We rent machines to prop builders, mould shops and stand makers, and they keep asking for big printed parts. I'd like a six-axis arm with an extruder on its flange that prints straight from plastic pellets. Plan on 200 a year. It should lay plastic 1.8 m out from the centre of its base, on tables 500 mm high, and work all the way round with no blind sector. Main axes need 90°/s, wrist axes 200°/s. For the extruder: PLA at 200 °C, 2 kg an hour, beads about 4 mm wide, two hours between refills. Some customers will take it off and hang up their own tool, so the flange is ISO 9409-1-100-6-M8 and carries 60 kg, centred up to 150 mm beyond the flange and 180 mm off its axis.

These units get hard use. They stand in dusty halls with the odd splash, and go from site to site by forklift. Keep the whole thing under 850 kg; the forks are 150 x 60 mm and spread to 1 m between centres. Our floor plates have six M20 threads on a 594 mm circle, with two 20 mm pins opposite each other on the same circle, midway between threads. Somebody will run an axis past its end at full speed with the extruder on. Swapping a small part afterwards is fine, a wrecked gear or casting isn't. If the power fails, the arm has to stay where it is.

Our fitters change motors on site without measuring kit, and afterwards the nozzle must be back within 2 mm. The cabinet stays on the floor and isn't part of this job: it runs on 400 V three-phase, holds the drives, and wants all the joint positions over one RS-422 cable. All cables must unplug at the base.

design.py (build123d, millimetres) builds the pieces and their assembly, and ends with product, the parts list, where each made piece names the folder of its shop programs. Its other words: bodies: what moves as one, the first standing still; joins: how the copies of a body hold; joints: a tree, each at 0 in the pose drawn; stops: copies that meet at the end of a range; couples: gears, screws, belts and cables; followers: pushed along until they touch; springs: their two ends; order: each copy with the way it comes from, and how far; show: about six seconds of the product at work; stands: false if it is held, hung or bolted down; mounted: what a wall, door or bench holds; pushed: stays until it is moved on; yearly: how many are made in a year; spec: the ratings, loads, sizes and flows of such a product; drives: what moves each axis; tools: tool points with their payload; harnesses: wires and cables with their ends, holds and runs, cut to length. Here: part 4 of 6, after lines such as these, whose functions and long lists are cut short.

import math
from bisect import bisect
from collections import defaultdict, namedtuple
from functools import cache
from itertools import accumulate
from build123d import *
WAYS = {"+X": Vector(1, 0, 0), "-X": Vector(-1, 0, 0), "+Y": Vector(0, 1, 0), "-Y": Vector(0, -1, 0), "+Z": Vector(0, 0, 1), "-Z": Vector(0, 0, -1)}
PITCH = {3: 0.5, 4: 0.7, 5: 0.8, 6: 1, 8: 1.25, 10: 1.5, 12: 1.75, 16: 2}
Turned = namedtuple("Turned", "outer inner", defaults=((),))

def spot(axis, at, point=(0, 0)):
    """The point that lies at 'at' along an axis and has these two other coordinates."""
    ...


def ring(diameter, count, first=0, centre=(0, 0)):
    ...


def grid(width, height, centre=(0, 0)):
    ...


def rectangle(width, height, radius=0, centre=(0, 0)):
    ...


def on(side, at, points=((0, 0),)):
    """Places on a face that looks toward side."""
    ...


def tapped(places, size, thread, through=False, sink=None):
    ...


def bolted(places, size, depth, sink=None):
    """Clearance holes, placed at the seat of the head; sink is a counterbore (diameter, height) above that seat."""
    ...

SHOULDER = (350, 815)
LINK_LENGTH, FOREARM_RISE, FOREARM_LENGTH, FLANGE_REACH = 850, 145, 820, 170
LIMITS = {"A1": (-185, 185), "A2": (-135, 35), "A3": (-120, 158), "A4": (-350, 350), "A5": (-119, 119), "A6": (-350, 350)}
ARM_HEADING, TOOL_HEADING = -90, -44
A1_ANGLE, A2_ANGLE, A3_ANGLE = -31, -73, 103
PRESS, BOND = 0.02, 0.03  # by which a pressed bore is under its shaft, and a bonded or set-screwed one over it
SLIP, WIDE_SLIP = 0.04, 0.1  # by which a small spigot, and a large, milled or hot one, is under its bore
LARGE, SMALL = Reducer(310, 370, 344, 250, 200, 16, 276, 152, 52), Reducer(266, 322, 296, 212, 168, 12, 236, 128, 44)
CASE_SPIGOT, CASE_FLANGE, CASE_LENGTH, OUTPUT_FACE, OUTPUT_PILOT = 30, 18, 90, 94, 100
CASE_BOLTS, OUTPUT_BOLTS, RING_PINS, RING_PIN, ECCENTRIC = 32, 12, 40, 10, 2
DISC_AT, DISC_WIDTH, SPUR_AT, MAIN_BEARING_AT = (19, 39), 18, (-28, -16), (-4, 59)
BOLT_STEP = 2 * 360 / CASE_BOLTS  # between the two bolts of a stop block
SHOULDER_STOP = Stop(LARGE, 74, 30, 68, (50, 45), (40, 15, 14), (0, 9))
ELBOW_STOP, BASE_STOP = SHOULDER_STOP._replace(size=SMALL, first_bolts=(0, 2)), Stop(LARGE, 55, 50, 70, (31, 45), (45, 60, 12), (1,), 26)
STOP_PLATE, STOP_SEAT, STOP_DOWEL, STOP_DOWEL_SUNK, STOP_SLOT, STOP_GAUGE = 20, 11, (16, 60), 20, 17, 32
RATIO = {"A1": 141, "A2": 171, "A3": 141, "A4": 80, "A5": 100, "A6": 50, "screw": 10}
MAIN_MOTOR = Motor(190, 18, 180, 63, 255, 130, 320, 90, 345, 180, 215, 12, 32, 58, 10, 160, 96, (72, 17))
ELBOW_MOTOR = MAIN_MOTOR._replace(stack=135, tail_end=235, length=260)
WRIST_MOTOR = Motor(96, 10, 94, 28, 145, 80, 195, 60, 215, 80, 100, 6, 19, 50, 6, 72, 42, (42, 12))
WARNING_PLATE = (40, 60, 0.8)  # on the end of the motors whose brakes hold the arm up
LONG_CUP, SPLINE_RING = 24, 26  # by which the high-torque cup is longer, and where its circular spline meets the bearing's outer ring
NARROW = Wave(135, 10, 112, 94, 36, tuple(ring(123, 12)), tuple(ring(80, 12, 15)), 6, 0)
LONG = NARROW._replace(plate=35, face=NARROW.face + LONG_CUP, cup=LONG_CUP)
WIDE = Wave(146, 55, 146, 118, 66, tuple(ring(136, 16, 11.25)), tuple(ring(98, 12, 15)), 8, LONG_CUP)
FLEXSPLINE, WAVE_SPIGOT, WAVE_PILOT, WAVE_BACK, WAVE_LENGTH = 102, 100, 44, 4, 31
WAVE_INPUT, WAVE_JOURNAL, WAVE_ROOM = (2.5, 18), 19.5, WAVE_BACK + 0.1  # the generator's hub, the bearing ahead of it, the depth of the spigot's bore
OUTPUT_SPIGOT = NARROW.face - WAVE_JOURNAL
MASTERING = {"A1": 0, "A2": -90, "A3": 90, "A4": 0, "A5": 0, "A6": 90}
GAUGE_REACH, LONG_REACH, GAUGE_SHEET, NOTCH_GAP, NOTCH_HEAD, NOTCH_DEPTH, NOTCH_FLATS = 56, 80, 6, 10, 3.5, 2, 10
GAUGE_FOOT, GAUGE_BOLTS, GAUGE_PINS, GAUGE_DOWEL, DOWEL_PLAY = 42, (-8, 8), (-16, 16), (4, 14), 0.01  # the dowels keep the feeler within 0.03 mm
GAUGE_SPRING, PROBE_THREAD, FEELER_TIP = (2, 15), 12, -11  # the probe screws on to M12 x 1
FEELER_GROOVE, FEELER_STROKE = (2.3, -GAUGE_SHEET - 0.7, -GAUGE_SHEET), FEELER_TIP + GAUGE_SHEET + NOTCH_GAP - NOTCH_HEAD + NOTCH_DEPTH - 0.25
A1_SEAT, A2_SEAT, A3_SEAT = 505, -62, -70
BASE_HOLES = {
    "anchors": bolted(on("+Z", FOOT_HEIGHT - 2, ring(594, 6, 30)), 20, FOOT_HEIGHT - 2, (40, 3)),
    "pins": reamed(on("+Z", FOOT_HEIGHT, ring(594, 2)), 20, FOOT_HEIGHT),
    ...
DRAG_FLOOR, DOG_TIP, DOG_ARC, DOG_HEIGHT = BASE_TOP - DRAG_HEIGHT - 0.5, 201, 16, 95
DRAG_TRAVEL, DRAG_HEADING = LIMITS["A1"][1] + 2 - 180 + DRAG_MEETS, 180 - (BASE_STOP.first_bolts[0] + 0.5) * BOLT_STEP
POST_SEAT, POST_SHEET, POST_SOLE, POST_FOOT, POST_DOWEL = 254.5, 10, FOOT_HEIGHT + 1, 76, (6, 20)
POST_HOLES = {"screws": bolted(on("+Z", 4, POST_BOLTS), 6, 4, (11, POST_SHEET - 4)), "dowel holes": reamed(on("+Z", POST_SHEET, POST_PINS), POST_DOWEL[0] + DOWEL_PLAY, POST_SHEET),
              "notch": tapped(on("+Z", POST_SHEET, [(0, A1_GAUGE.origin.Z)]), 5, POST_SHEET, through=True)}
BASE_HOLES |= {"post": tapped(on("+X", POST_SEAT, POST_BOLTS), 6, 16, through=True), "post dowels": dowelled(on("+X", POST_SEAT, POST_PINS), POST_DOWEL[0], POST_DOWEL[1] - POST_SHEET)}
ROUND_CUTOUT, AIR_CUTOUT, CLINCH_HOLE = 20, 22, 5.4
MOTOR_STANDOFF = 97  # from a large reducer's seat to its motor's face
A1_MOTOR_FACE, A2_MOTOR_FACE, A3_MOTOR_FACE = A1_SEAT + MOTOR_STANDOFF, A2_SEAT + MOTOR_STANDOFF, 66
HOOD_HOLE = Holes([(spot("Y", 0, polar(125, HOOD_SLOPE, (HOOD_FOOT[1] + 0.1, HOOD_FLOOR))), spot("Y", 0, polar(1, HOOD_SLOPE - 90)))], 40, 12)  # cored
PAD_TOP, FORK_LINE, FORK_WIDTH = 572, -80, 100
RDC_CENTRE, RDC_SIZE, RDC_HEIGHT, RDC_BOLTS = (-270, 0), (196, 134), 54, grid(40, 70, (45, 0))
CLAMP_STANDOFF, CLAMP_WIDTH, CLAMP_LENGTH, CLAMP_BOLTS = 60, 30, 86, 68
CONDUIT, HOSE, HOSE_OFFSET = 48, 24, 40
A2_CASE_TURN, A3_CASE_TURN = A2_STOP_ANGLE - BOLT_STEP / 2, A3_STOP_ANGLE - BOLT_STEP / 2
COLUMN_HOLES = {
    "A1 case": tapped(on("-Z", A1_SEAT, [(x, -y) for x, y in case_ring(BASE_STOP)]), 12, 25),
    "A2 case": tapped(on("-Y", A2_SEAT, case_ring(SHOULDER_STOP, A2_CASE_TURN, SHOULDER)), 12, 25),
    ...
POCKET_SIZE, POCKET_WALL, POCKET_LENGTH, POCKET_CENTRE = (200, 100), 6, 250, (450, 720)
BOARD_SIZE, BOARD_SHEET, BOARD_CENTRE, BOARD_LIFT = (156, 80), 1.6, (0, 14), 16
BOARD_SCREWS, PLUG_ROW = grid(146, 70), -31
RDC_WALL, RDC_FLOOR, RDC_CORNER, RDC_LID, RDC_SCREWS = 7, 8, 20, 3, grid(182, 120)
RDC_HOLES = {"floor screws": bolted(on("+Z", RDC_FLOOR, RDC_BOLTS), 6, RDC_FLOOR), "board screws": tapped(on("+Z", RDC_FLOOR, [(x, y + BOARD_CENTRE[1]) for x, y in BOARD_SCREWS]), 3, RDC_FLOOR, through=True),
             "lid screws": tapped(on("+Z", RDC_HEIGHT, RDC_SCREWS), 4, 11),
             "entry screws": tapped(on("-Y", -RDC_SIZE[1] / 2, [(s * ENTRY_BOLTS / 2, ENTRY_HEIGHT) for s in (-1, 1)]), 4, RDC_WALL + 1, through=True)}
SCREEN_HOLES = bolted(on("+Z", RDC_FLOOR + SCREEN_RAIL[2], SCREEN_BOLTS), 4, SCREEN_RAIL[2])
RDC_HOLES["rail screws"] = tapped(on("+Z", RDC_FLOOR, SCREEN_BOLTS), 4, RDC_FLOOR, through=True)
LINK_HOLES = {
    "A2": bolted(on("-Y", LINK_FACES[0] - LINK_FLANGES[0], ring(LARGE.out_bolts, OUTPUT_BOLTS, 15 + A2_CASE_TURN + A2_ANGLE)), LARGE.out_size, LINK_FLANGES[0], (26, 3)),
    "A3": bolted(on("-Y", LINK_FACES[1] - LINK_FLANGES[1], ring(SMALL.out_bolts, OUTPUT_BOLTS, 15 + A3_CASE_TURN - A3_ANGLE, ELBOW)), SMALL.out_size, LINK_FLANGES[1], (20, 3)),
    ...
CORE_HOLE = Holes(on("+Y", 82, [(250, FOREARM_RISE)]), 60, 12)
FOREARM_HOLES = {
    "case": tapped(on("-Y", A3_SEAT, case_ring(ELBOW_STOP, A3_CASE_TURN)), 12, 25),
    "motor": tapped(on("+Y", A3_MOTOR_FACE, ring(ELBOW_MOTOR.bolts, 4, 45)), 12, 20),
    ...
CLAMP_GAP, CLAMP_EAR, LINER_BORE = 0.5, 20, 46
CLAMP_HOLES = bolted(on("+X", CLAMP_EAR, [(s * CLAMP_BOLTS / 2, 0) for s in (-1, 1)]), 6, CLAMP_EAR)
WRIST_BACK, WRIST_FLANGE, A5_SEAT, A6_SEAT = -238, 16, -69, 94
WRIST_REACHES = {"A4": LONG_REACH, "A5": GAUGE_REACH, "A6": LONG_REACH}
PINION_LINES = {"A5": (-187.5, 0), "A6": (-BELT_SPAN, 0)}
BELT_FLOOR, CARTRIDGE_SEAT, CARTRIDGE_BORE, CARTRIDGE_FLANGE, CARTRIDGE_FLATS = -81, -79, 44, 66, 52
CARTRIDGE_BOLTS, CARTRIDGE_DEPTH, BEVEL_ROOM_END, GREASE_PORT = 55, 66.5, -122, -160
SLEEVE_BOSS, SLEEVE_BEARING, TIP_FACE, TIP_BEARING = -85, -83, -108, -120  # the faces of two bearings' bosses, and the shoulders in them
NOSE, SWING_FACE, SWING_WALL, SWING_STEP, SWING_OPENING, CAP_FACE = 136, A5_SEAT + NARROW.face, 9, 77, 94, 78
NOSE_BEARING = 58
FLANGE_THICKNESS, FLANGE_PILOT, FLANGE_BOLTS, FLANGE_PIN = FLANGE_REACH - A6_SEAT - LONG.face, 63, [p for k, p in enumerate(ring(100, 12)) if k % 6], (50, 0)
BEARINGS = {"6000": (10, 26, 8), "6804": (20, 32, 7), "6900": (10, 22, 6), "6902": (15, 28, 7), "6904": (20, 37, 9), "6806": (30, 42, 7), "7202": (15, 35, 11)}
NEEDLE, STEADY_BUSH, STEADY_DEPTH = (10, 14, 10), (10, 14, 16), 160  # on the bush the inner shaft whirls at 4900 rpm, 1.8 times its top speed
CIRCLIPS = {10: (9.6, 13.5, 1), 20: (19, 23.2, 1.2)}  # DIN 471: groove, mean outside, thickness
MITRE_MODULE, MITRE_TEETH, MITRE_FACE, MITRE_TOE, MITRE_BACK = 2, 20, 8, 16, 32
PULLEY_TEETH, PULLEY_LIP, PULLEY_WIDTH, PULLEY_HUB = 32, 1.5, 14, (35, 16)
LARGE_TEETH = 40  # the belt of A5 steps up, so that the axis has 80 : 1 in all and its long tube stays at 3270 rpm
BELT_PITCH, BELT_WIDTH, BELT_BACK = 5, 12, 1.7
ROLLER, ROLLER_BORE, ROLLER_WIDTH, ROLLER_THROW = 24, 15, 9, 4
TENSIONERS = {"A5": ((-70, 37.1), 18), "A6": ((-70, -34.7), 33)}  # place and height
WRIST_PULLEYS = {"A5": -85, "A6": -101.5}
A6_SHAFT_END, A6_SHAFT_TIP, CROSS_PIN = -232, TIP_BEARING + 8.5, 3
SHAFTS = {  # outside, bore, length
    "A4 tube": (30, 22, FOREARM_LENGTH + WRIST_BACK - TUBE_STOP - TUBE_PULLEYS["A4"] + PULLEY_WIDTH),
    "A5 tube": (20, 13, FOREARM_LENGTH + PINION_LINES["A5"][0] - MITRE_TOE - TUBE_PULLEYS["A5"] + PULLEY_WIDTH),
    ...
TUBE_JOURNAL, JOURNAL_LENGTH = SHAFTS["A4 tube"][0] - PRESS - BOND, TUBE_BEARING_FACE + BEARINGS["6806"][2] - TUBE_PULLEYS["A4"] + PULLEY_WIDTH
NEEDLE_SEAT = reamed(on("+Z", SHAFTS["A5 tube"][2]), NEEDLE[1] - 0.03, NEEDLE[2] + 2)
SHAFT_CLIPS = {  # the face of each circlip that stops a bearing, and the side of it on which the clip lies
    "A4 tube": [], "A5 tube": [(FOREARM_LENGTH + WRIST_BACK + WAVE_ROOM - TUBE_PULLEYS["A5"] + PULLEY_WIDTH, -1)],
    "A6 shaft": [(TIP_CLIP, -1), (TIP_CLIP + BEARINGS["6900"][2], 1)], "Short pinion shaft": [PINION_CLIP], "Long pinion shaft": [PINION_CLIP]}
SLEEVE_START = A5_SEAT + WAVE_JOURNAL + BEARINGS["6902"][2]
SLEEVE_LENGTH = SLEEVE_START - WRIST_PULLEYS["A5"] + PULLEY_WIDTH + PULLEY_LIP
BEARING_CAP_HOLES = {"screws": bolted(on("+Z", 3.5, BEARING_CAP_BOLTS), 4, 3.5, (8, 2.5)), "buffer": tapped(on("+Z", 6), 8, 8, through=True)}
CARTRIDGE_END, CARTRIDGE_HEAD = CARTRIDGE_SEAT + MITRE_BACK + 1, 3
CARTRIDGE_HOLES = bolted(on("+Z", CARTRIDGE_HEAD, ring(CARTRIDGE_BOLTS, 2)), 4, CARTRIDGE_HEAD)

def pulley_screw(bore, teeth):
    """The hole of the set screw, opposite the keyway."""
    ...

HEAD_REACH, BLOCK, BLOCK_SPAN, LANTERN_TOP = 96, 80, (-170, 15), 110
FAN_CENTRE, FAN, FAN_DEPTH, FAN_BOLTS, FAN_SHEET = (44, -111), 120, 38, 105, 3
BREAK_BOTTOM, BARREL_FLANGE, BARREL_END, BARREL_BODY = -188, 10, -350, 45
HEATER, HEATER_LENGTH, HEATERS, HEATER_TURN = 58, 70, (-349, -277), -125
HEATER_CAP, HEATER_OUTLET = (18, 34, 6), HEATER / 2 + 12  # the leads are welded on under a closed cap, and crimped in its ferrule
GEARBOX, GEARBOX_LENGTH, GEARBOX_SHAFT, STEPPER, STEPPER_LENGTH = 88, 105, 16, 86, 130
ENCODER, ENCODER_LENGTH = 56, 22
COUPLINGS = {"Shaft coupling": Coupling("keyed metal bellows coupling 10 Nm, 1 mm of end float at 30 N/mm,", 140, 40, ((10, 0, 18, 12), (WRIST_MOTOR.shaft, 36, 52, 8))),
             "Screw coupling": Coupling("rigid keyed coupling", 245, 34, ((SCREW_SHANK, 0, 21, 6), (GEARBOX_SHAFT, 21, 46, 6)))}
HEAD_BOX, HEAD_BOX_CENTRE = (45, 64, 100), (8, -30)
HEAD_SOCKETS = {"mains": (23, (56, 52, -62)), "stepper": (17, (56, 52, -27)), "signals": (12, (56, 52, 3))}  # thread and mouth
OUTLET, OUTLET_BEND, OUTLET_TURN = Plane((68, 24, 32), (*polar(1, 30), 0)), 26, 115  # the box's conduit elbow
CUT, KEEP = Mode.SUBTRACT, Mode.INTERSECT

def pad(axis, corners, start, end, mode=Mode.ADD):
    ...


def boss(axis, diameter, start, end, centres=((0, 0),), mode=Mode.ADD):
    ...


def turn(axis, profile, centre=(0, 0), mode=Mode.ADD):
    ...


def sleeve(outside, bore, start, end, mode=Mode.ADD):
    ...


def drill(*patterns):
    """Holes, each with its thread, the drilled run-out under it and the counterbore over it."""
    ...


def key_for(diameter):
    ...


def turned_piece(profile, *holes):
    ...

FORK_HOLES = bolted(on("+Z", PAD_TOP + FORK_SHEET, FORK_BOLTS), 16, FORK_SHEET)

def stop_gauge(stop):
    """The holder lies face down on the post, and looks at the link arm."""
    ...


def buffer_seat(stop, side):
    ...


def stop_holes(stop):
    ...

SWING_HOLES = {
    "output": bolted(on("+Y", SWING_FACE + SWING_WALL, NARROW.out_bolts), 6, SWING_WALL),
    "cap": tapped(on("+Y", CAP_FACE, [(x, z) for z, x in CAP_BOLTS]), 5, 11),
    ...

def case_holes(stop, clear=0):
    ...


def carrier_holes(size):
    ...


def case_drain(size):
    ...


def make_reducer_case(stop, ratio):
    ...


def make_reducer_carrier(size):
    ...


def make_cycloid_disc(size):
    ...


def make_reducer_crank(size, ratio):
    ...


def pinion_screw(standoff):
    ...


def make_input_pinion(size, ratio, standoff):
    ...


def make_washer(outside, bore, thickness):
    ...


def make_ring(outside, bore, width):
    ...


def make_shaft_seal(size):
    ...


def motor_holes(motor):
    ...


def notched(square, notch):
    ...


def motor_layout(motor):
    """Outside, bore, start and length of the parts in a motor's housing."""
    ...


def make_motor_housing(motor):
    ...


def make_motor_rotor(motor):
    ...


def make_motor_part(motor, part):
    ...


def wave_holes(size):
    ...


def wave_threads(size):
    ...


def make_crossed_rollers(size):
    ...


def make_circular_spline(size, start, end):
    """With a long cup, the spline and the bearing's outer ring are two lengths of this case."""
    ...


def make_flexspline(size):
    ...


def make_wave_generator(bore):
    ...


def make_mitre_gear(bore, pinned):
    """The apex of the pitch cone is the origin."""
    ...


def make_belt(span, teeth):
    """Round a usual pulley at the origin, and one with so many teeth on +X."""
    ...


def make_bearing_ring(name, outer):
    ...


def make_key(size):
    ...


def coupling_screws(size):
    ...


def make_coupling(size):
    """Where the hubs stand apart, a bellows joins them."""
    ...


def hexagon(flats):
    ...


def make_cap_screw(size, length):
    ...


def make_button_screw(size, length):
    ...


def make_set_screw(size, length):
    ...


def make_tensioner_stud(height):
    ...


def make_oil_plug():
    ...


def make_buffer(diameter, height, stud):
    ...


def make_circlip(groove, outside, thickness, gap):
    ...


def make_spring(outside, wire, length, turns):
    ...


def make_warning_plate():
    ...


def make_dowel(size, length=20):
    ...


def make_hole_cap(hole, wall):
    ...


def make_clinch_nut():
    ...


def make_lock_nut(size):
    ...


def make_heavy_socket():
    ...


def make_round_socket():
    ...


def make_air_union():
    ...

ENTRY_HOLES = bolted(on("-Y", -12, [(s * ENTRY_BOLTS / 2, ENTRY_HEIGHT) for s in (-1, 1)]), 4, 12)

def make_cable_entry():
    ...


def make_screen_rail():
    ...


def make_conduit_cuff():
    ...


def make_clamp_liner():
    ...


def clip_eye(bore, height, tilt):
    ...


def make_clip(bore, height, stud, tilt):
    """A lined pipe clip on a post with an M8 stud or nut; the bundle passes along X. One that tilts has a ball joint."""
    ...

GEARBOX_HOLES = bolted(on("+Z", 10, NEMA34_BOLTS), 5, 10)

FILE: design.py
def make_gearbox_sun():
    return turned_piece(Turned([(7.3, 35), (7.3, 58), (26, 58), (26, GEARBOX_LENGTH - 6)], [(14 - PRESS, GEARBOX_LENGTH - 31), (14 - PRESS, GEARBOX_LENGTH - 6, -0.4)]))


def make_stepper_stator():
    with BuildPart() as stator:
        pad("Z", rectangle(STEPPER, STEPPER, 5), 0, 10)
        boss("Z", 73 - SLIP, -2, 0)
        pad("Z", notched(STEPPER, 29), 10, STEPPER_LENGTH)
        pad("Y", rectangle(24, 24, 3, (0, STEPPER_LENGTH - 24)), STEPPER / 2, STEPPER / 2 + 10)
        turn("Z", Turned([(14.1, -2), (14.1, 14), (52, 14), (52, STEPPER_LENGTH - 16), (14.1, STEPPER_LENGTH - 16), (14.1, STEPPER_LENGTH - 4)]), mode=CUT)
        drill(GEARBOX_HOLES)
    return stator.part


def make_stepper_rotor():
    return turned_piece(Turned([(14, -30), (14, 14.2), (51, 14.2), (51, STEPPER_LENGTH - 16.2), (14, STEPPER_LENGTH - 16.2), (14, STEPPER_LENGTH - 5)]))


def make_stepper_encoder():
    with BuildPart() as encoder:
        turn("Z", Turned([(ENCODER, 0), (ENCODER, ENCODER_LENGTH, 3)]))
        pad("X", rectangle(16, 14, 3, (0, ENCODER_LENGTH / 2)), 0, ENCODER / 2 + 8)
    return encoder.part


HEATER_SCREWS = [(HEATER / 2 + 4, HEATER_LENGTH * k / 4) for k in (1, 3)]
HEATER_HOLES, HEATER_THREADS = bolted(on("-Y", -13, HEATER_SCREWS), 5, 11), tapped(on("-Y", 4, HEATER_SCREWS), 5, 9, through=True)


def make_band_heater():
    with BuildPart() as heater:
        sleeve(HEATER, BARREL_BODY, 0, HEATER_LENGTH)
        for side in (-1, 1):
            pad("Z", rectangle(14, 9, 1, (HEATER / 2 + 2.5, side * 8.5)), 2, HEATER_LENGTH - 2)
        pad("Z", rectangle(20, 4, 0, (HEATER / 2 - 4, 0)), 0, HEATER_LENGTH, CUT)
        pad("X", rectangle(*HEATER_CAP[:2], 4, (0, HEATER_LENGTH / 2)), -HEATER / 2 - HEATER_CAP[2], -HEATER / 2 + 3)
        boss("X", 10, -HEATER_OUTLET, -HEATER / 2, [(0, HEATER_LENGTH / 2)])
        drill(HEATER_HOLES, HEATER_THREADS)
    return heater.part


FAN_HOLES = bolted(on("+Z", FAN_DEPTH, grid(FAN_BOLTS, FAN_BOLTS)), 4, FAN_DEPTH)


def make_fan_frame():
    with BuildPart() as frame:
        pad("Z", rectangle(FAN, FAN, 7), 0, FAN_DEPTH)
        boss("Z", FAN - 5, 0, FAN_DEPTH, mode=CUT)
        boss("Z", 56, FAN_DEPTH - 4, FAN_DEPTH)
        boss("Z", 20, 12, FAN_DEPTH)
        with BuildSketch(Plane.XY.offset(FAN_DEPTH - 3)):
            with PolarLocations(42, 4, 20):
                Rectangle(36, 4)
        extrude(amount=3)
        for diameter in (74, 94):
            sleeve(diameter + 3, diameter, FAN_DEPTH - 1.5, FAN_DEPTH)
        drill(FAN_HOLES)
    return frame.part


def make_fan_rotor():
    with BuildPart() as rotor:
        boss("Z", 54, 6, FAN_DEPTH - 4.5)
        with PolarLocations(39, 5):
            with Locations(Location((0, 0, 19), (35, 0, 0))):
                Box(32, 30, 1.5)
        boss("Z", 20.1, 11.8, FAN_DEPTH, mode=CUT)
    return rotor.part


HEAD_BOX_HOLES = bolted([*on("+X", BLOCK / 2 + 6, [(8, -92)]), *on("+X", BLOCK / 2 + 6, [(8, -20)])], 5, 6, (10, HEAD_BOX[0]))


def make_terminal_box():
    depth, width, height = HEAD_BOX
    with BuildPart() as box:
        pad("X", rectangle(width, height, 6, HEAD_BOX_CENTRE), BLOCK / 2, BLOCK / 2 + depth - 12)
        pad("X", rectangle(width + 3, height + 3, 7, HEAD_BOX_CENTRE), BLOCK / 2 + depth - 12, BLOCK / 2 + depth)
        fillet(box.faces().sort_by(Axis.X)[-1].edges(), 3)
        pad("X", rectangle(24, 40, 6, (HEAD_BOX_CENTRE[0], -80)), BLOCK / 2, BLOCK / 2 + 6)
        boss("Z", 28, 0, OUTLET.origin.Z, [tuple(OUTLET.origin)[:2]])
        with BuildSketch(OUTLET):
            Circle(12)
        revolve(axis=Axis(OUTLET.from_local_coords((OUTLET_BEND, 0, 0)), OUTLET.y_dir), revolution_arc=OUTLET_TURN)
        for size, (x, y, z) in HEAD_SOCKETS.values():
            boss("Y", size, width / 2, y, [(x, z)])
        drill(HEAD_BOX_HOLES)
    return box.part


def make_nut(size, thin=False):
    flats, height = ({6: (10, 3.2), 8: (13, 4)} if thin else {4: (7, 3.2), 5: (8, 4.7), 8: (13, 6.8)})[size]  # ISO 4035, ISO 4032
    with BuildPart() as nut:
        pad("Z", hexagon(flats), 0, height)
        boss("Z", size, 0, height, mode=CUT)
    return nut.part


def wrist_angles(fall, heading):
    """A4, A5 and A6 that keep the barrel plumb, when the forearm falls and the flange looks aside by these angles."""
    p, h = math.radians(fall), math.radians(heading)
    return [math.degrees(a) for a in (-math.atan2(math.sin(h), math.cos(h) * math.sin(p)), -math.acos(math.cos(h) * math.cos(p)), math.atan2(math.cos(p) * math.sin(h), math.sin(p)))]


def along(frame, side, at=0, centre=(0, 0), spin=0):
    """The place of a round piece whose Z looks toward side, in a frame."""
    return frame * Plane(spot(side, at, centre), WAYS["+X" if side[1] == "Z" else "+Z"], WAYS[side]).location * Rot(0, 0, spin)


def point(frame, *coordinates):
    return [round(v, 3) for v in (frame * Pos(*coordinates)).position]


def way(frame, direction="+Z"):
    return [round(v, 6) for v in (frame * Pos(Vector(WAYS.get(direction, direction)).normalized())).position - frame.position]


def seats(frame, holes):
    return [frame * Plane(at, z_dir=out).location for at, out in holes.places]


POSE = dict(zip(LIMITS, (A1_ANGLE, A2_ANGLE, A3_ANGLE, *wrist_angles(A2_ANGLE + A3_ANGLE, TOOL_HEADING - ARM_HEADING))))
BASE = Rot(0, 0, ARM_HEADING - A1_ANGLE)
COLUMN = Rot(0, 0, ARM_HEADING)
LINK = COLUMN * Pos(SHOULDER[0], 0, SHOULDER[1]) * Rot(0, A2_ANGLE, 0)
FOREARM = LINK * Pos(LINK_LENGTH, 0, 0) * Rot(0, A3_ANGLE, 0)
WRIST = FOREARM * Pos(FOREARM_LENGTH, 0, FOREARM_RISE) * Rot(POSE["A4"], 0, 0)
SWING = WRIST * Rot(0, POSE["A5"], 0)
FLANGE = SWING * Pos(FLANGE_REACH, 0, 0) * Rot(POSE["A6"], 0, 0)
HEAD = FLANGE * Pos(HEAD_REACH, 0, 0)

# The copies, their bodies and joints, and the order in which they go together.
# Cap screws are of class 12.9, and all screws go in with a thread locker that also seals. "glue" is retaining compound, or a warning plate's own adhesive.
PLACES, BODIES, BOUGHT, SHAPES = defaultdict(list), defaultdict(list), {}, {}
JOINS, JOINTS, COUPLES, STOPS, SPRINGS, MOTORS = [], [], [], [], [], {}
ORANGE, BLACK, GREY, DARK_STEEL, DARK_ALLOY = "#d65a1f paint", "black paint", "light grey paint", "blackened steel", "#1d1d1f anodised"


def threads(holes):
    return [{"male": False, "d": holes.d, "pitch": PITCH[holes.d], "from": list(at), "to": list(at - out * holes.thread)} for at, out in holes.places]


def thread(size, start, end, male=True, pitch=None):
    return [{"male": male, "d": size, "pitch": pitch or PITCH[size], "from": [0, 0, start], "to": [0, 0, end]}]


def buy(piece, name, finish, grams, make, *sizes, **more):
    BOUGHT[piece] = {"bought": name, "finish": finish, **({"grams": grams} if grams else {}), **more}
    SHAPES[piece] = (make, sizes)
    return piece


def set_screw(size, length):
    return buy(f"Set screw M{size}x{length}", f"ISO4026 M{size}x{length}", DARK_STEEL, 0, make_set_screw, size, length)


def pulley_name(bore, teeth):
    return "Large pulley" if teeth == LARGE_TEETH else f"Pulley {bore}"

class Bench:
    """The steps of the assembly, or of a group that is built aside."""

    def __init__(self):
        self.steps = []

    def unit(self, parts, source, travel, **more):
        copies = []
        for piece, moves_with, place in parts:
            PLACES[piece].append(place)
            copies.append(f"{piece}-{len(PLACES[piece])}")
            BODIES[moves_with].append(copies[-1])
        self.steps.append({"put": copies, **({"from": source, "travel": travel} if source else {}), **more})
        return copies

    def put(self, piece, moves_with, place, side, travel, onto=None, join="press"):
        """side is the way that the piece comes from, in its own frame."""
        copy, = self.unit([(piece, moves_with, place)], way(place, side), travel)
        if onto:
            JOINS.append([copy, onto, join])
        return copy

    def lead(self, *moves):
        """The last piece comes in by several moves (way, length), counted from its place outward."""
        self.steps[-1] = {"put": self.steps[-1]["put"], "path": [[round(v * length, 3) for v in direction] for direction, length in moves]}

    def screws(self, moves_with, places, size, length, button=False, bright=False):
        kind, standard, make = ("Button", "ISO7380", make_button_screw) if button else ("Cap", "ISO4762", make_cap_screw)
        piece = buy(f"{kind} screw M{size}x{length}", f"{standard} M{size}x{length}", "zinc steel" if button or bright or size == 8 else DARK_STEEL, 0, make, size, length)
        return [self.put(piece, moves_with, place, "+Z", length + 2) for place in places]

    def dowels(self, moves_with, frame, holes, size, length, host):
        standard = "hardened dowel pin ISO 8734" if (size, length) == STOP_DOWEL else "ISO2338"
        piece = buy(f"Dowel {size}x{length}", f"{standard} {size}x{length}", "steel", 0, make_dowel, size, length)
        for place in seats(frame, holes):
            self.put(piece, moves_with, place * Pos(0, 0, -holes.depth), "+Z", length + 2, host)

    def caps(self, moves_with, frame, holes, host):
        piece = buy(f"Hole cap {holes.d}", f"push-in rubber cap for a {holes.d} mm hole", "black rubber", holes.d // 2, make_hole_cap, holes.d, holes.depth, material="rubber")
        for place in seats(frame, holes):
            self.put(piece, moves_with, place, "+Z", holes.depth + 5, host)

    def spacers(self, piece, name, finish, moves_with, places, outside, bore, length, **more):
        """Gives the seats on top of the spacers."""
        for place in places:
            self.put(buy(piece, f"{name} {outside} x {bore} x {length}", finish, 0, make_washer, outside, bore, length, **more), moves_with, place, "+Z", 20)
        return [place * Pos(0, 0, length) for place in places]

    def washers(self, moves_with, places, size, serrated=False):
        """Gives the seats on top of the washers."""
        kind, standard, outside, thickness = ("Lock washer", "serrated lock washer DIN 6798 A for", size + 5, (size + 1) / 10) if serrated else ("Washer", "ISO7089", 2 * size, {5: 1, 6: 1.6, 8: 1.6}[size])
        for place in places:
            self.put(buy(f"{kind} M{size}", f"{standard} M{size}", "zinc steel", 0, make_washer, outside, {5: 5.3, 6: 6.4, 8: 8.4}[size], thickness), moves_with, place, "+Z", 10)
        return [place * Pos(0, 0, thickness) for place in places]

    def key(self, moves_with, end, diameter, shaft):
        """end: the shaft's end face, looking out."""
        key = key_for(diameter)
        piece = buy(f"Key {key.width}", f"parallel key DIN 6885 B {key.width}x{key.width}x{key.length}", "steel", 0, make_key, key)
        return self.put(piece, moves_with, end * Pos(diameter / 2 - key.seat, 0, 0), "+Z", key.length + 1, shaft, "glue")

    def nuts(self, moves_with, places, grip, size, thin=False, travel=8):
        """Nuts that lie so far behind these seats."""
        piece = buy(f"{'Thin nut' if thin else 'Nut'} M{size}", f"{'ISO4035' if thin else 'ISO4032'} M{size}", "zinc steel", 0, make_nut, size, thin)
        return [self.put(piece, moves_with, along(place, "-Z", -grip), "+Z", travel) for place in places]

    def clinch_nuts(self, moves_with, frame, holes, sheet):
        for place in seats(frame, holes):
            self.put(buy("Clinch nut", "CLINCH M4", "zinc steel", 0, make_clinch_nut), moves_with, along(place, "-Z", -holes.depth), "+Z", 8, sheet)

    def shim(self, moves_with, place, side, bore, thickness, travel=25):
        """It sets a bevel gear's mesh, or takes its thrust to the bearing."""
        self.put(buy(f"Shim {bore}x{thickness}", f"ground shim ring {bore} x {bore + 3.5} x {thickness}", "steel", 0, make_washer, bore + 3.5, bore + 0.1, thickness), moves_with, place, side, travel)

    def circlip(self, moves_with, shaft, k, side, travel):
        """It is sprung over the end of the last copy of a shaft, into its groove."""
        size, (at, beyond) = SHAFTS[shaft][0], SHAFT_CLIPS[shaft][k]
        piece = buy(f"Circlip {size}", f"circlip DIN 471 {size}x{CIRCLIPS[size][2]}", DARK_STEEL, 0, make_circlip, *CIRCLIPS[size], 2, material="spring steel", flexible=True)
        self.put(piece, moves_with, PLACES[shaft][-1] * Pos(0, 0, at + min(beyond, 0) * CIRCLIPS[size][2]), side, travel, f"{shaft}-{len(PLACES[shaft])}", "snap")

    def buffer(self, moves_with, place, *sizes):
        kind, grams = ("single-use co-polyester elastomer crash buffer, 1700 J,", 120) if sizes == BASE_STOP.buffer else ("polyurethane buffer", sizes[0])
        piece = buy("Buffer {}x{}".format(*sizes), "{} {}x{} with M8 stud".format(kind, *sizes), "black rubber", grams, make_buffer, *sizes, threads=thread(8, 0, -sizes[2]))
        return self.put(piece, moves_with, place, "+Z", sizes[2] + 4)

    def plugs(self, moves_with, frame, holes):
        for place in seats(frame, holes):
            self.put(buy("Oil plug", "screw plug M10 with seal", DARK_STEEL, 8, make_oil_plug, threads=thread(10, 0, -8)), moves_with, place, "+Z", 12)

    def hub(self, piece, moves_with, place, side, travel, *screws):
        """A keyed hub takes its set screws (hole, shaft, length) and slides on; the shaft is then turned until a key reaches them."""
        group = Bench()
        copy = group.put(piece, moves_with, place, side, 20)
        for hole, shaft, length in screws:
            group.put(set_screw(hole.d, length), moves_with, along(place, "-X", -shaft / 2 - length, (0, hole.places[0][0].Z)), "+Z", 25)
        self.fit(f"{copy} with its screws", group, way(place, side), travel)
        return copy

    def pulley(self, bore, moves_with, place, side, travel, teeth=PULLEY_TEETH):
        shaft = TUBE_JOURNAL if bore == SHAFTS["A4 tube"][0] else bore
        return self.hub(pulley_name(bore, teeth), moves_with, place, side, travel, (pulley_screw(bore, teeth), shaft, {10: 16, 19: 8, 30: 6}.get(bore, 12)))

    def coupling(self, piece, moves_with, place, travel):
        size, holes = COUPLINGS[piece], coupling_screws(COUPLINGS[piece])
        buy(piece, f"{size.kind} {size.hubs[0][0]} / {size.hubs[1][0]}", "steel", size.grams, make_coupling, size, threads=[t for hole in holes for t in threads(hole)])
        self.hub(piece, moves_with, place, "+Z", travel, *((hole, bore, screw) for hole, (bore, _, _, screw) in zip(holes, size.hubs)))

    def bearing(self, name, fixed, turning, face, housing, travel=20):
        """A sealed bearing, bonded in its housing; without one it floats. face: the side that it is pushed by. Gives the inner ring."""
        kind = "angular-contact ball bearing" if name[0] == "7" else "ball bearing" if name in ("6904", "6806") else "BEARING"
        rings = [(buy(f"Bearing {name} {side} ring", f"{kind} {name}", "steel", 0, make_bearing_ring, name, side == "outer"), moves_with, face * Pos(0, 0, -BEARINGS[name][2]))
                 for side, moves_with in (("outer", fixed), ("inner", turning))]
        outer, inner = self.unit(rings, way(face), travel)
        if housing:
            JOINS.append([outer, housing, "glue"])
        return inner

    def fit(self, name, group, source, travel):
        self.steps += [{"group": name, "steps": group.steps}, {"put": ["@" + name], "from": source, "travel": travel}]


def hinge(name, fixed, moving, frame, side="+Z"):
    JOINTS.append({"name": name, "type": "hinge", "on": fixed, "moves": moving, "at": point(frame, 0, 0, 0), "axis": way(frame, side)})
    if name in LIMITS:
        JOINTS[-1]["range"] = [round(limit - POSE[name], 1) for limit in LIMITS[name]]


def couple(follows, drive, between, **how):
    COUPLES.append({"follows": follows, "drive": drive, "between": between, **how})


def reducer(bench, axis, stop, fixed, moving, place, sense, side):
    """A cycloidal reducer with its main bearings, seal and drain plug; sense is 1 if the joint turns its case, and -1 if it turns its carrier."""
    size = stop.size
    name, weight = f"cycloidal reducer {RATIO[axis]}:1, frame {size.body}, with main bearings and seal, for {axis}", (size.body / LARGE.body) ** 2
    part = lambda what, finish, grams, make, *sizes: buy(f"{axis} {what}", name, finish, round(grams * weight, -1), make, *sizes)
    pins = [place * Pos(*p) for p in ring(size.crank_circle, 3, 120 * (axis == "A2"))]
    parts = [(part("reducer case", ORANGE, 16000, make_reducer_case, stop, RATIO[axis]), fixed, place), (part("reducer carrier", "steel", 21000, make_reducer_carrier, size), moving, place)]
    parts += [(part("crankshaft", "steel", 1500, make_reducer_crank, size, RATIO[axis]), f"{axis} crank {k}", pin) for k, pin in enumerate(pins, 1)]
    parts += [(part("cycloid disc", "steel", 4800, make_cycloid_disc, size), f"{axis} disc {k}", place * Rot(0, 0, 180 * (k - 1)) * Pos(ECCENTRIC, 0, z)) for k, z in enumerate(DISC_AT, 1)]
    parts += [(part("main bearing", "steel", 1400, make_ring, size.pin_circle + 4, size.carrier + 0.08, 20), fixed, place * Pos(0, 0, z)) for z in MAIN_BEARING_AT]
    parts += [(part("shaft seal", "black rubber", 120, make_shaft_seal, size), fixed, place * Pos(0, 0, CASE_LENGTH - 10))]
    case, carrier, *inside = bench.unit(parts, way(place, side), 120)
    for k, pin in enumerate(pins, 1):
        hinge(f"{axis} crank {k}", moving, f"{axis} crank {k}", pin)
        couple(f"{axis} crank {k}", axis, [inside[k - 1], carrier if axis == "A2" else case], ratio=-sense * RING_PINS, unit=True)
    for k, (z, throw) in enumerate(zip(DISC_AT, (ECCENTRIC, -ECCENTRIC)), 1):
        hinge(f"{axis} disc {k}", f"{axis} crank 1", f"{axis} disc {k}", pins[0] * Pos(throw, 0, z + DISC_WIDTH / 2))
        couple(f"{axis} disc {k}", f"{axis} crank 1", [inside[2 + k], inside[0]], ratio=-1, unit=True)
    BOUGHT[f"{axis} reducer carrier"]["threads"] = threads(carrier_holes(size))
    BOUGHT[f"{axis} reducer case"]["threads"] = threads(case_drain(size))
    bench.plugs(fixed, place, case_drain(size))
    return inside[0]


MOTOR_KINDS = {MAIN_MOTOR: ("Main motor", "4.9 kW 25 Nm 14 A", 26000), ELBOW_MOTOR: ("Elbow motor", "2.6 kW 10 Nm 7 A", 17000), WRIST_MOTOR: ("Wrist motor", "1.2 kW 4.2 Nm 4 A, up to 4500 rpm,", 6500)}


def servomotor(bench, axis, motor, fixed, place, rotor_on=None):
    """A motor with its brake, resolver and bearings; gives the rotor."""
    kind, rating, grams = MOTOR_KINDS[motor]
    name, layout = f"AC servomotor 400 V {rating} with shaft seal, 24 V holding brake, resolver and thermistor", motor_layout(motor)
    parts = [(buy(f"{kind} housing", name, BLACK, round(0.27 * grams), make_motor_housing, motor), fixed, place),
             (buy(f"{kind} rotor", name, "steel", round(0.25 * grams), make_motor_rotor, motor), f"{axis} rotor", place)]
    for what, finish, share in (("stator", "copper", 0.39), ("brake", DARK_STEEL, 0.06), ("resolver", "brass", 0.01), ("bearing", "steel", 0.01)):
        parts.append((buy(f"{kind} {what}", name, finish, round(share * grams), make_motor_part, motor, what), fixed, place * Pos(0, 0, layout[what][2])))
    parts.append((f"{kind} bearing", fixed, place * Pos(0, 0, motor.stack - 4)))
    housing, rotor, stator, *_ = bench.unit(parts, way(place), 100)
    MOTORS[axis] = (housing, stator, rotor, place, motor)
    hinge(f"{axis} rotor", rotor_on or fixed, f"{axis} rotor", place * Pos(0, 0, 8))
    return rotor


def main_drive(bench, axis, motor, size, fixed, place, standoff, crank):
    """The motor of a main axis takes its reducer's input pinion, and goes in with it."""
    group = Bench()
    servomotor(group, axis, motor, fixed, place)
    piece = buy(f"{axis} input pinion", BOUGHT[f"{axis} reducer case"]["bought"], "steel", 600, make_input_pinion, size, RATIO[axis], standoff, threads=threads(pinion_screw(standoff)))
    pinion = group.hub(piece, f"{axis} rotor", along(place, "-Z", -standoff), "+Z", 60, (pinion_screw(standoff), motor.shaft, 8))
    couple(f"{axis} rotor", f"{axis} crank 1", [pinion, crank], ratio=(RATIO[axis] - 1) / RING_PINS, unit=True)
    if axis != "A1":  # without this motor's brake the arm falls
        plate = buy("Warning plate", "self-adhesive aluminium warning plate {}x{}x{}, secure the arm before undoing this motor".format(*WARNING_PLATE), "#f2c200 paint", 5, make_warning_plate, material="aluminium 1050-H14")
        group.put(plate, fixed, place * Pos(0, 0, motor.length), "+Z", 20, MOTORS[axis][0], "glue")
    bench.fit(f"{axis} motor", group, way(place), 180)
    bench.screws(fixed, seats(place, motor_holes(motor)), motor.screw, 35)


def case_bolts(bench, stop, moves_with, place, block, *sides):
    """The ring of bolts round a reducer, with its stop blocks and their buffers on these sides. Gives the places of the blocks, and the buffers."""
    holes, stands, buffers = stop_holes(stop), [], []
    bench.screws(moves_with, seats(place, case_holes(stop, 1)), 12, 40)
    for k, faces in zip(stop.first_bolts, sides):
        stands.append(place * Rot(0, 0, (k + 0.5) * BOLT_STEP) * Pos(0, 0, CASE_FLANGE))
        bench.put(block, moves_with, stands[-1], "+Z", 90)
        for mouth in seats(stands[-1], holes["bolts"]):
            bench.screws(moves_with, [mouth], 12, 50)
            bench.lead((way(mouth), 115), (way(stands[-1], "+X"), 150))
        for at, out in (buffer_seat(stop, side) for side in faces):
            buffers.append(bench.buffer(moves_with, stands[-1] * Plane(at, WAYS["+Z"], out).location, *stop.buffer))
    return stands, buffers


def strain_wave(bench, axis, fixed, moving, driver, case_place, output_place, side, size=NARROW, bore=20):
    """Gives the wave generator, the flexspline and the circular spline."""
    name = f"strain wave reducer, size 40 {'high-torque' if size.cup else 'short-cup'} set {RATIO[axis]}:1, with {size.hub + 2} mm crossed-roller bearing, for {axis}"
    output, spline, *outer = {WIDE: (1700, 2000, 1500), NARROW: (750, 1200), LONG: (850, 1550, 750)}[size]  # grams
    return bench.unit([(buy(f"{axis} wave generator", name, "steel", 700, make_wave_generator, bore), driver, case_place),
                       (buy(f"{axis} flexspline", name, DARK_STEEL, output, make_flexspline, size, threads=threads(wave_threads(size))), moving, output_place),
                       (buy(f"{axis} circular spline", name, ORANGE, spline, make_circular_spline, size, -WAVE_BACK, SPLINE_RING if size.cup else size.face), fixed, case_place),
                       *((buy(f"{axis} bearing ring", name, DARK_STEEL if axis == "A6" else ORANGE, grams, make_circular_spline, size, SPLINE_RING, size.face), fixed, case_place) for grams in outer),
                       (buy(f"{axis} crossed rollers", name, "steel", 90, make_crossed_rollers, size), fixed, case_place)], way(case_place, side), 90)[:3]


def gauge(bench, axis, carrier, frame, plane, host, holes, stud, name="gauge"):
    """A holder with its cartridge. The probe pushes the feeler down against its spring, and reads where it lies deepest in the stud's notch."""
    place, screws = frame * plane.location, seats(frame, holes[name])
    bench.dowels(carrier, frame, holes[name + " dowels"], *GAUGE_DOWEL, host)
    bench.put("Long gauge holder" if WRIST_REACHES.get(axis) == LONG_REACH else "Gauge holder", carrier, place, "+Z" if way(place) == way(screws[0]) else "-Z", 20)
    bench.screws(carrier, [mouth * Pos(0, 0, GAUGE_SHEET) for mouth in screws], 5, 16)
    group, top, feeler = Bench(), place * Pos(0, 0, GAUGE_SHEET), f"{axis} feeler"
    cartridge = group.put("Gauge cartridge", carrier, top, "+Z", 20)
    spring = group.put("Gauge spring", carrier, top * Pos(0, 0, GAUGE_SPRING[0]), "+Z", 25)
    pin = group.put("Feeler pin", feeler, top, "+Z", 35)
    keeper = group.put("Feeler clip", feeler, top * Pos(0, 0, -GAUGE_SHEET - 0.6), "-X", 10, pin, "snap")
    bench.fit(f"{axis} gauge", group, way(top), 15)
    JOINTS.append({"name": feeler, "type": "slide", "on": carrier, "moves": feeler, "at": point(top, 0, 0, -2), "axis": way(top, "-Z"), "range": [0, FEELER_STROKE],
                   "after": {axis: round(MASTERING[axis] - POSE[axis], 3)}})
    STOPS.extend([{"joint": feeler, "at": 0, "between": [keeper, cartridge]}, {"joint": feeler, "at": FEELER_STROKE, "between": [pin, stud]}])
    SPRINGS.append({"copy": spring, "from": [carrier, point(top, 0, 0, GAUGE_SPRING[0])], "to": [feeler, point(top, 0, 0, GAUGE_SPRING[1])]})


def notch(bench, moves_with, frame, hole):
    return bench.put("Notch stud", moves_with, *seats(frame, hole), "+Z", 10)


def mitre(bench, moves_with, apex, shaft, bore=10, pinned=False):
    piece = buy("Pinned mitre gear" if pinned else f"Mitre gear {bore}", f"mitre bevel gear module 2, 20 teeth, case-hardened, bore {bore} with {'cross hole' if pinned else 'keyway'}",
                "steel", 70, make_mitre_gear, bore, pinned)
    return bench.put(piece, moves_with, apex, "-Z", 20, shaft, "glue")


def pinion_shaft(shaft, fixed, moves_with, apex, housing):
    """A shaft takes its circlip; its bearing is pressed up to that, and its gear up to the bearing. Gives the group, the shaft and the gear."""
    group = Bench()
    copy = group.put(shaft, moves_with, apex * Pos(0, 0, MITRE_TOE), "+Z", 50)
    group.circlip(moves_with, shaft, 0, "-Z", 30)
    JOINS.append([group.bearing("6000", fixed, moves_with, along(apex, "-Z", MITRE_BACK + 1), housing, 30), copy, "press"])
    group.shim(moves_with, apex * Pos(0, 0, MITRE_BACK), "-Z", 10, 1)
    gear = mitre(group, moves_with, apex, copy)
    group.key(moves_with, along(apex, "-Z", MITRE_TOE), 10, copy)
    return group, copy, gear


def belt(bench, moves_with, frame, side, at, first, second, teeth=PULLEY_TEETH):
    """A belt is slipped over its first pulley, and the second comes into it; it lies from 'at' toward side."""
    length = round(2 * math.dist(first, second) + BELT_PITCH * (PULLEY_TEETH + teeth) / 2)
    piece = buy(f"Belt {length}", f"toothed belt HTD {length}-5M-{BELT_WIDTH}", "black rubber", 22, make_belt, round(math.dist(first, second), 1), teeth, material="rubber")
    place = frame * Plane(spot(side, at, first), spot(side, at, second) - spot(side, at, first), WAYS[side]).location * Pos(0, 0, PULLEY_LIP + 0.25)
    return bench.put(piece, moves_with, place, "+Z", 50)


def wrist_belt(bench, axis, shaft):
    """Gives the pulley on a pinion's shaft, and its belt."""
    moves_with, face = f"{axis} pinion", along(WRIST, "-Y", WRIST_PULLEYS[axis], PINION_LINES[axis])
    teeth = LARGE_TEETH if axis == "A5" else PULLEY_TEETH
    pulley = bench.pulley(10, moves_with, face, "+Z", 30, teeth)
    bench.key(moves_with, face * Pos(0, 0, PULLEY_WIDTH), 10, shaft)
    return pulley, belt(bench, "wrist", WRIST, "-Y", WRIST_PULLEYS[axis], (0, 0), PINION_LINES[axis], teeth)


def tensioner(bench, axis):
    """An eccentric roller on the back of a wrist belt. It can push the belt in by 8 mm, and stands where it just meets it."""
    (centre, height), name = TENSIONERS[axis], f"eccentric belt tensioner, ball-bearing roller {ROLLER}x{ROLLER_WIDTH}"
    place = along(WRIST, "-Y", BELT_FLOOR + 1, centre, 180 * (centre[1] < 0))
    roller = place * Pos(ROLLER_THROW, 0, height - ROLLER_WIDTH)
    bench.unit([(buy(f"{axis} tensioner stud", name, "steel", 0, make_tensioner_stud, height), "wrist", place),
                (buy("Tensioner roller", name, "steel", 0, make_ring, ROLLER, ROLLER_BORE, ROLLER_WIDTH), f"{axis} roller", roller)], way(place), 50)
    bench.screws("wrist", [place * Pos(0, 0, height)], 4, height + 7)
    hinge(f"{axis} roller", "wrist", f"{axis} roller", roller * Pos(0, 0, ROLLER_WIDTH / 2))


def panel_fitting(bench, moves_with, place, sheet, air=False):
    size = AIR_CUTOUT if air else ROUND_CUTOUT
    copy = bench.put("Air union" if air else "Round socket", moves_with, place, "+Z", 25)
    nut = buy(f"Lock nut M{size}", f"panel lock nut M{size}x1", "nickel", 6, make_lock_nut, size, threads=thread(size, 0, 4, False, 1))
    bench.put(nut, moves_with, along(place, "-Z", -sheet), "+Z", 130)
    return copy


def clip(bench, moves_with, frame, at, out, heading, bore, height, stud=True, tilt=0, lining="lined"):
    """Gives the hold that the clip makes."""
    place = frame * Plane(at, heading, out).location
    piece = buy(f"{'Swivel' if tilt else 'Conduit'} clip {bore}x{height}", f"{lining} pipe clip {bore} mm, {height} high, on an M8 post" + " with a locking ball joint" * bool(tilt), "black plastic", bore + height,
                make_clip, bore, height, stud, tilt, material="steel", threads=thread(8, 0, -10 if stud else 14, stud))
    eye = place * clip_eye(bore, height, tilt)
    return {"by": bench.put(piece, moves_with, place, "+Z", 40), "at": point(eye, 0, 0, 0), "along": way(eye, "+X")}


def clamp(bench, moves_with, place, lining="Clamp liner"):
    """Gives the holds of the conduit and of the hose. With a liner it grips the conduit, and without one it lets it slide."""
    bench.put("Clamp saddle", moves_with, place, "+X", 40)
    liner = lining and bench.put(lining, moves_with, place, "+X", 40)
    cap = bench.put("Clamp cap", moves_with, place, "+X", 40)
    bench.screws(moves_with, bench.washers(moves_with, seats(place, CLAMP_HOLES), 6), 6, 90)
    return [{"by": holder, "at": point(place, x, 0, 0), "along": way(place)} for holder, x in ((liner, 0), (cap, HOSE_OFFSET))]


buy("Clamp liner", f"split rubber liner {LINER_BORE} / {CONDUIT} x {CLAMP_WIDTH}", "black rubber", 8, make_clamp_liner, material="rubber")
buy("Conduit cuff", f"split rubber conduit end cuff {LINER_BORE} / {CONDUIT}", "black rubber", 90, make_conduit_cuff, material="rubber")
buy("Round socket", "M23 panel socket", "nickel", 45, make_round_socket, threads=thread(ROUND_CUTOUT, 0, -12, pitch=1))
buy("Air union", "push-in bulkhead union M22x1 for 12 mm hose", "nickel", 35, make_air_union, threads=thread(AIR_CUTOUT, 0, -16, pitch=1))
buy("Heavy socket", "heavy-duty bulkhead socket size 16 B, 40 poles and earth, 500 V 16 A", "aluminium", 220, make_heavy_socket)
buy("Needle bearing", "drawn-cup needle bearing HK1010", "steel", 4, make_ring, NEEDLE[1], NEEDLE[0] + 0.04, NEEDLE[2])
buy("Gauge spring", "compression spring 0.5 x 6 x 16 free, 8 turns", "stainless steel", 0, make_spring, 6, 0.5, GAUGE_SPRING[1] - GAUGE_SPRING[0], 8, material="spring steel")
buy("Feeler clip", "DIN6799 2.3", DARK_STEEL, 0, make_circlip, FEELER_GROOVE[0], 6, 0.6, 1.9)
line, HOLDS, SOCKETS = Bench(), {}, {}
for name, fixed, moving, frame, side in (
        ("A1", "base", "column", COLUMN * Pos(0, 0, A1_SEAT - 40), "+Z"), ("A2", "column", "link arm", LINK * Pos(0, A2_SEAT - 40, 0), "+Y"),
        ("A3", "link arm", "forearm", FOREARM * Pos(0, A3_SEAT - 40, 0), "+Y"), ("A4", "forearm", "wrist", WRIST * Pos(WRIST_BACK - 25, 0, 0), "+X"),
        ("A5", "wrist", "swing", SWING * Pos(0, A5_SEAT + 25, 0), "+Y"), ("A6", "swing", "head", SWING * Pos(A6_SEAT + 25, 0, 0), "+X")):
    hinge(name, fixed, moving, frame, side)

# Base and A1: the gear and its stop are bolted under the column, which is then lowered on to the base
A1_GEAR = along(COLUMN, "-Z", A1_SEAT)
foot, turret = Bench(), Bench()
foot.put("Base frame", "base", BASE, "+Z", 50)
DRAG = BASE * Rot(0, 0, DRAG_HEADING) * Pos(0, 0, DRAG_FLOOR)
foot.put("Drag ring", "drag ring", DRAG, "+Z", 60)
hinge("drag ring", "base", "drag ring", DRAG * Pos(0, 0, 8))
JOINTS[-1]["range"] = [-DRAG_TRAVEL, DRAG_TRAVEL]
STOPS += [{"joint": "drag ring", "at": end, "between": ["Drag ring-1", "Base frame-1"]} for end in JOINTS[-1]["range"]]
turret.put("Column", "column", COLUMN, "+Z", 150)
crank = reducer(turret, "A1", BASE_STOP, "column", "base", A1_GEAR, 1, "+Z")
turret.dowels("column", COLUMN, COLUMN_HOLES["A1 stop"], *STOP_DOWEL, "Column-1")
_, A1_BUFFERS = case_bolts(turret, BASE_STOP, "column", A1_GEAR, "Base stop", ("+Y", "-Y"))
foot.fit("column", turret, way(BASE), 150)
foot.screws("base", seats(BASE, BASE_HOLES["output"]), 16, 80)
line.fit("base", foot, way(BASE), 100)
POST = BASE * Plane.YZ.offset(POST_SEAT).location
line.dowels("base", BASE, BASE_HOLES["post dowels"], *POST_DOWEL, "Base frame-1")
line.put("Notch post", "base", POST, "+Z", 100)
line.screws("base", seats(POST, POST_HOLES["screws"]), 6, 16)
A1_NOTCH = line.put("Long notch stud", "base", *seats(POST, POST_HOLES["notch"]), "+Z", 10)
for name in ("A1 plugs", "A2 plugs"):
    line.plugs("column", COLUMN, COLUMN_HOLES[name])
line.caps("column", COLUMN, HOOD_HOLE, "Column-1")
main_drive(line, "A1", MAIN_MOTOR, LARGE, "column", along(COLUMN, "+Z", A1_MOTOR_FACE, spin=-90), MOTOR_STANDOFF, crank)

# A2, fork pockets and resolver converter
A2_GEAR = along(COLUMN, "-Y", A2_SEAT, SHOULDER, A2_CASE_TURN - 90)
crank = reducer(line, "A2", SHOULDER_STOP, "column", "link arm", A2_GEAR, -1, "+Z")
line.dowels("column", COLUMN, COLUMN_HOLES["A2 stops"], *STOP_DOWEL, "Column-1")
(A2_STAND, _), _ = case_bolts(line, SHOULDER_STOP, "column", A2_GEAR, "Shoulder stop", ["+Y"], ["-Y"])
main_drive(line, "A2", MAIN_MOTOR, LARGE, "column", along(COLUMN, "+Y", A2_MOTOR_FACE, SHOULDER), MOTOR_STANDOFF, crank)
for name, spin in (("left", 0), ("right", 180)):
    fork, place = Bench(), COLUMN * Pos(FORK_LINE, 0, 0) * Rot(0, 0, spin)
    bent, pocket = fork.put("Fork arm", "column", place, "+Z", 50), fork.put("Fork pocket", "column", place * Pos(0, *POCKET_CENTRE), "+Y", 50)
    halt = fork.put("Fork stop", "column", place * Pos(0, *POCKET_CENTRE) * Rot(0, 0, -spin) * Pos(POCKET_LENGTH / 2, 0, 0), "+X", 50)
    JOINS.extend([[bent, pocket, "weld"], [pocket, halt, "weld"]])  # MAG fillets
    line.fit(name + " pocket", fork, way(place, "+Y"), 250)
    line.screws("column", seats(place, FORK_HOLES), 16, 45)
RDC = COLUMN * Pos(*RDC_CENTRE, PAD_TOP)
BOARD = RDC * Pos(*BOARD_CENTRE, BOARD_LIFT)
line.put("Converter box", "column", RDC, "+Z", 80)
line.screws("column", seats(RDC, RDC_HOLES["floor screws"]), 6, 16, button=True)
line.spacers("Board spacer", "steel spacer sleeve", "zinc steel", "column", seats(RDC, RDC_HOLES["board screws"]), 5, 3.2, BOARD_LIFT - RDC_FLOOR)
line.put("Converter board", "column", BOARD, "+Z", 60)
line.screws("column", [BOARD * Pos(*p, BOARD_SHEET) for p in BOARD_SCREWS], 3, 16)
line.put(buy("Screen rail", "EMC screen rail with 7 spring clips for 3 to 6 mm screens", "zinc steel", 60, make_screen_rail), "column", RDC, "+Z", 60)
line.screws("column", seats(RDC, SCREEN_HOLES), 4, 10)
ENTRY = RDC * Pos(0, -RDC_SIZE[1] / 2, 0)
line.put(buy("Cable entry", "split cable entry frame with gasket, IP65, 7 x 5 to 6 mm", "black plastic", 90, make_cable_entry, material="PA6"), "column", ENTRY, "-Y", 30)
line.screws("column", seats(ENTRY, ENTRY_HOLES), 4, 20)

# Link arm, forearm and A3
group = Bench()
group.put("Link arm", "link arm", LINK, "-Y", 50)
A2_NOTCH, A3_NOTCH = (group.put("Notch stud", "link arm", place, "+Z", 10) for place in seats(LINK, LINK_HOLES["notch"]))
gauge(line, "A2", "column", A2_STAND, stop_gauge(SHOULDER_STOP), "Shoulder stop-1", stop_holes(SHOULDER_STOP), A2_NOTCH)
line.fit("link arm", group, way(LINK, "-Y"), 120)
line.screws("link arm", seats(LINK, LINK_HOLES["A2"]), 16, 45)
A3_GEAR = along(FOREARM, "-Y", A3_SEAT, spin=A3_CASE_TURN - 90)
arm = Bench()
arm.put("Forearm", "forearm", FOREARM, "+Z", 50)
crank = reducer(arm, "A3", ELBOW_STOP, "forearm", "link arm", A3_GEAR, 1, "+Z")
arm.dowels("forearm", FOREARM, FOREARM_HOLES["stops"], *STOP_DOWEL, "Forearm-1")
(_, A3_STAND), _ = case_bolts(arm, ELBOW_STOP, "forearm", A3_GEAR, "Elbow stop", ["-Y"], ["+Y"])
gauge(arm, "A3", "forearm", A3_STAND, stop_gauge(ELBOW_STOP), "Elbow stop-2", stop_holes(ELBOW_STOP), A3_NOTCH)
arm.plugs("forearm", FOREARM, FOREARM_HOLES["plugs"])
arm.caps("forearm", FOREARM, CORE_HOLE, "Forearm-1")
main_drive(arm, "A3", ELBOW_MOTOR, SMALL, "forearm", along(FOREARM, "+Y", A3_MOTOR_FACE), A3_MOTOR_FACE - A3_SEAT, crank)
line.fit("forearm", arm, way(FOREARM, "+Y"), 150)
line.screws("link arm", seats(LINK, LINK_HOLES["A3"]), 12, 40)

# Wrist body: the middle tube and the inner shaft each end in a pair of mitre gears, and each is located by the ball bearing beside them
SHAFT_LINE, hand = WRIST * Pos(-FOREARM_LENGTH, 0, 0), Bench()
hand.put("Wrist body", "wrist", WRIST, "+Z", 50)
inner = hand.bearing("6804", "wrist", "A5 tube", along(WRIST, "-X", WRIST_BACK + WAVE_ROOM), "Wrist body-1")
end, tip, apex = along(WRIST, "+X", PINION_LINES["A5"][0] - MITRE_TOE), along(WRIST, "+X", A6_SHAFT_TIP), along(WRIST, "-X", PINION_LINES["A5"][0])
(diameter, _, length), group, sideways = SHAFTS["A5 tube"], Bench(), (way(WRIST, "-Y"), 130)
copy = group.put("A5 tube", "A5 tube", end * Pos(0, 0, -length), "-Z", 50)
buy("Steady bush", "oiled sintered bronze bush {}x{}x{}".format(*STEADY_BUSH), "bronze", 8, make_ring, STEADY_BUSH[1], STEADY_BUSH[0] + WIDE_SLIP, STEADY_BUSH[2])
group.put("Steady bush", "A5 tube", end * Pos(0, 0, STEADY_DEPTH - length - STEADY_BUSH[2]), "-Z", STEADY_DEPTH + 10, copy)
group.put("Needle bearing", "A5 tube", end * Pos(0, 0, -NEEDLE_SEAT.depth), "+Z", 15, copy)
group.circlip("A5 tube", "A5 tube", 0, "+Z", 40)
hand.fit("A5 tube", group, way(end, "-Z"), length + 20)
hand.shim("A5 tube", apex * Pos(0, 0, MITRE_BACK), "-Z", diameter, round(PINION_LINES["A5"][0] - MITRE_BACK - WRIST_BACK - WAVE_ROOM - BEARINGS["6804"][2], 1))
hand.lead((way(end), MITRE_BACK), sideways)
DRIVERS = {"A5": mitre(hand, "A5 tube", apex, copy, diameter)}

hand.lead((way(end), MITRE_TOE + 2.5), sideways)
hand.key("A5 tube", end, diameter, copy)
hand.lead((way(end), MITRE_TOE + 6), sideways)
# The inner shaft goes through its gear, and is pinned through the grease port. Its bearing sits between two circlips, under a cap that carries the buffer of A5
DRIVERS["A6"] = mitre(hand, "A6 rotor", along(WRIST, "-X", PINION_LINES["A6"][0]), "A6 shaft-1", pinned=True)
hand.lead((way(end), MITRE_TOE + 2.5), sideways)
length = SHAFTS["A6 shaft"][2]
hand.put("A6 shaft", "A6 rotor", tip * Pos(0, 0, -length), "-Z", length + 20)
hand.put(buy("Cross pin", f"ISO2338 {CROSS_PIN}x20", "steel", 0, make_dowel, CROSS_PIN), "A6 rotor", along(WRIST, "+Y", -10, (GREASE_PORT, 0)), "+Z", 70, "A6 shaft-1")
JOINS.append([inner, "A5 tube-1", "press"])
hand.circlip("A6 rotor", "A6 shaft", 0, "+Z", 30)
JOINS.append([hand.bearing("6900", "wrist", "A6 rotor", along(WRIST, "+X", TIP_BEARING + BEARINGS["6900"][2]), "Wrist body-1", 30), "A6 shaft-1", "press"])
hand.circlip("A6 rotor", "A6 shaft", 1, "+Z", 30)
place = along(WRIST, "+X", TIP_FACE)
hand.put("Bearing cap", "wrist", place, "+Z", 20)
hand.screws("wrist", seats(place, BEARING_CAP_HOLES["screws"]), 4, 10, button=True)
hand.buffer("wrist", *seats(place, BEARING_CAP_HOLES["buffer"]), 40, 13, 8)
hinge("A5 tube", "wrist", "A5 tube", along(WRIST, "-X", WRIST_BACK + 12))
for axis, shaft, driver in (("A5", "Short pinion shaft", "A5 tube"), ("A6", "Long pinion shaft", "A6 rotor")):
    moves_with, apex, place = f"{axis} pinion", along(WRIST, "-Y", 0, PINION_LINES[axis]), along(WRIST, "-Y", CARTRIDGE_SEAT, PINION_LINES[axis])
    group = Bench()
    cartridge = group.put("Pinion cartridge", "wrist", place, "+Z", 50)
    inner = group.bearing("6000", "wrist", moves_with, along(place, "+Z", CARTRIDGE_HEAD), cartridge)
    pinion, copy, gear = pinion_shaft(shaft, "wrist", moves_with, apex, cartridge)
    group.fit(f"{axis} pinion shaft", pinion, way(apex, "-Z"), 100)
    JOINS.append([inner, copy, "press"])
    hand.fit(moves_with, group, way(apex), 110)
    hand.screws("wrist", seats(place, CARTRIDGE_HOLES), 4, 10, button=True)
    hinge(moves_with, "wrist", moves_with, place)
    couple(driver, moves_with, [DRIVERS[axis], gear], ratio=-1)

# A5, and the cross shaft that takes the drive of A6 through it. The sleeve takes the pull of both belts into a ball bearing on each side of the wave generator
A5_GEAR, CROSS, end = along(WRIST, "+Y", A5_SEAT), along(SWING, "-Y"), along(WRIST, "-Y", SLEEVE_START - SLEEVE_LENGTH)
JOINS.append([hand.bearing("6904", "wrist", "A5 input", along(WRIST, "+Y", SLEEVE_BEARING + BEARINGS["6904"][2]), "Wrist body-1", 60), "Input sleeve-1", "press"])
group = Bench()
generator, flexspline, spline = strain_wave(group, "A5", "wrist", "swing", "A5 input", A5_GEAR, along(SWING, "+Y", A5_SEAT), "+Z")
group.put("Input sleeve", "A5 input", along(WRIST, "-Y", SLEEVE_START), "+Z", 60, generator)
group.key("A5 input", A5_GEAR * Pos(0, 0, WAVE_INPUT[1]), 20, "Input sleeve-1")
group.put("Needle bearing", "A5 input", end * Pos(0, 0, -NEEDLE[2] - 1), "+Z", 15, "Input sleeve-1")
hand.fit("A5 gear", group, way(A5_GEAR), 90)
hand.screws("wrist", seats(A5_GEAR, wave_holes(NARROW)), 5, 20)
hand.shim("A5 input", along(WRIST, "-Y", SLEEVE_BEARING), "+Z", 20, SLEEVE_BEARING - WRIST_PULLEYS["A5"] + PULLEY_LIP)
driver, loop = wrist_belt(hand, "A5", "Short pinion shaft-1")
pulley = hand.pulley(20, "A5 input", along(end, "-Z"), "-Z", 30)
hand.key("A5 input", end, 20, "Input sleeve-1")
tensioner(hand, "A5")
hinge("A5 input", "wrist", "A5 input", along(WRIST, "-Y", SLEEVE_BEARING + 4))
couple("A5 input", "A5", [generator, flexspline], ratio=RATIO["A5"], unit=True)
couple("A5 pinion", "A5 input", [driver, pulley], belt=loop)
group = Bench()
group.put("Swing housing", "swing", SWING, "+Z", 50)
JOINS.append([group.bearing("6902", "swing", "A5 input", along(SWING, "-Y", SWING_FACE - OUTPUT_SPIGOT), "Swing housing-1"), "Input sleeve-1", "press"])
nose_ring = group.bearing("6804", "swing", "A6 input", along(SWING, "+X", NOSE_BEARING + BEARINGS["6804"][2]), "Swing housing-1", 70)
hand.fit("swing housing", group, way(SWING, "+Y"), 130)
hand.screws("swing", hand.washers("swing", seats(SWING, SWING_HOLES["output"]), 6), 6, 20)
group, copy, gear = pinion_shaft("Long pinion shaft", "swing", "cross shaft", CROSS, "Swing housing-1")
hand.fit("cross shaft", group, way(SWING, "+Y"), 210)
end = CROSS * Pos(0, 0, PULLEY_WIDTH - WRIST_PULLEYS["A6"])
driver, loop = wrist_belt(hand, "A6", "Long pinion shaft-1")
pulley = hand.pulley(10, "cross shaft", along(end, "-Z", PULLEY_LIP), "-Z", 30)
hand.key("cross shaft", end, 10, copy)
tensioner(hand, "A6")
hinge("cross shaft", "swing", "cross shaft", along(SWING, "-Y", SWING_FACE - 4))
couple("A6 pinion", "cross shaft", [driver, pulley], belt=loop)

# A6 and the tool flange
A6_GEAR, NOSE_LINE, TOOL = along(SWING, "+X", A6_SEAT), along(SWING, "+X"), along(FLANGE, "+X", -FLANGE_THICKNESS)
wheel = mitre(hand, "A6 input", NOSE_LINE, "Input shaft-1")
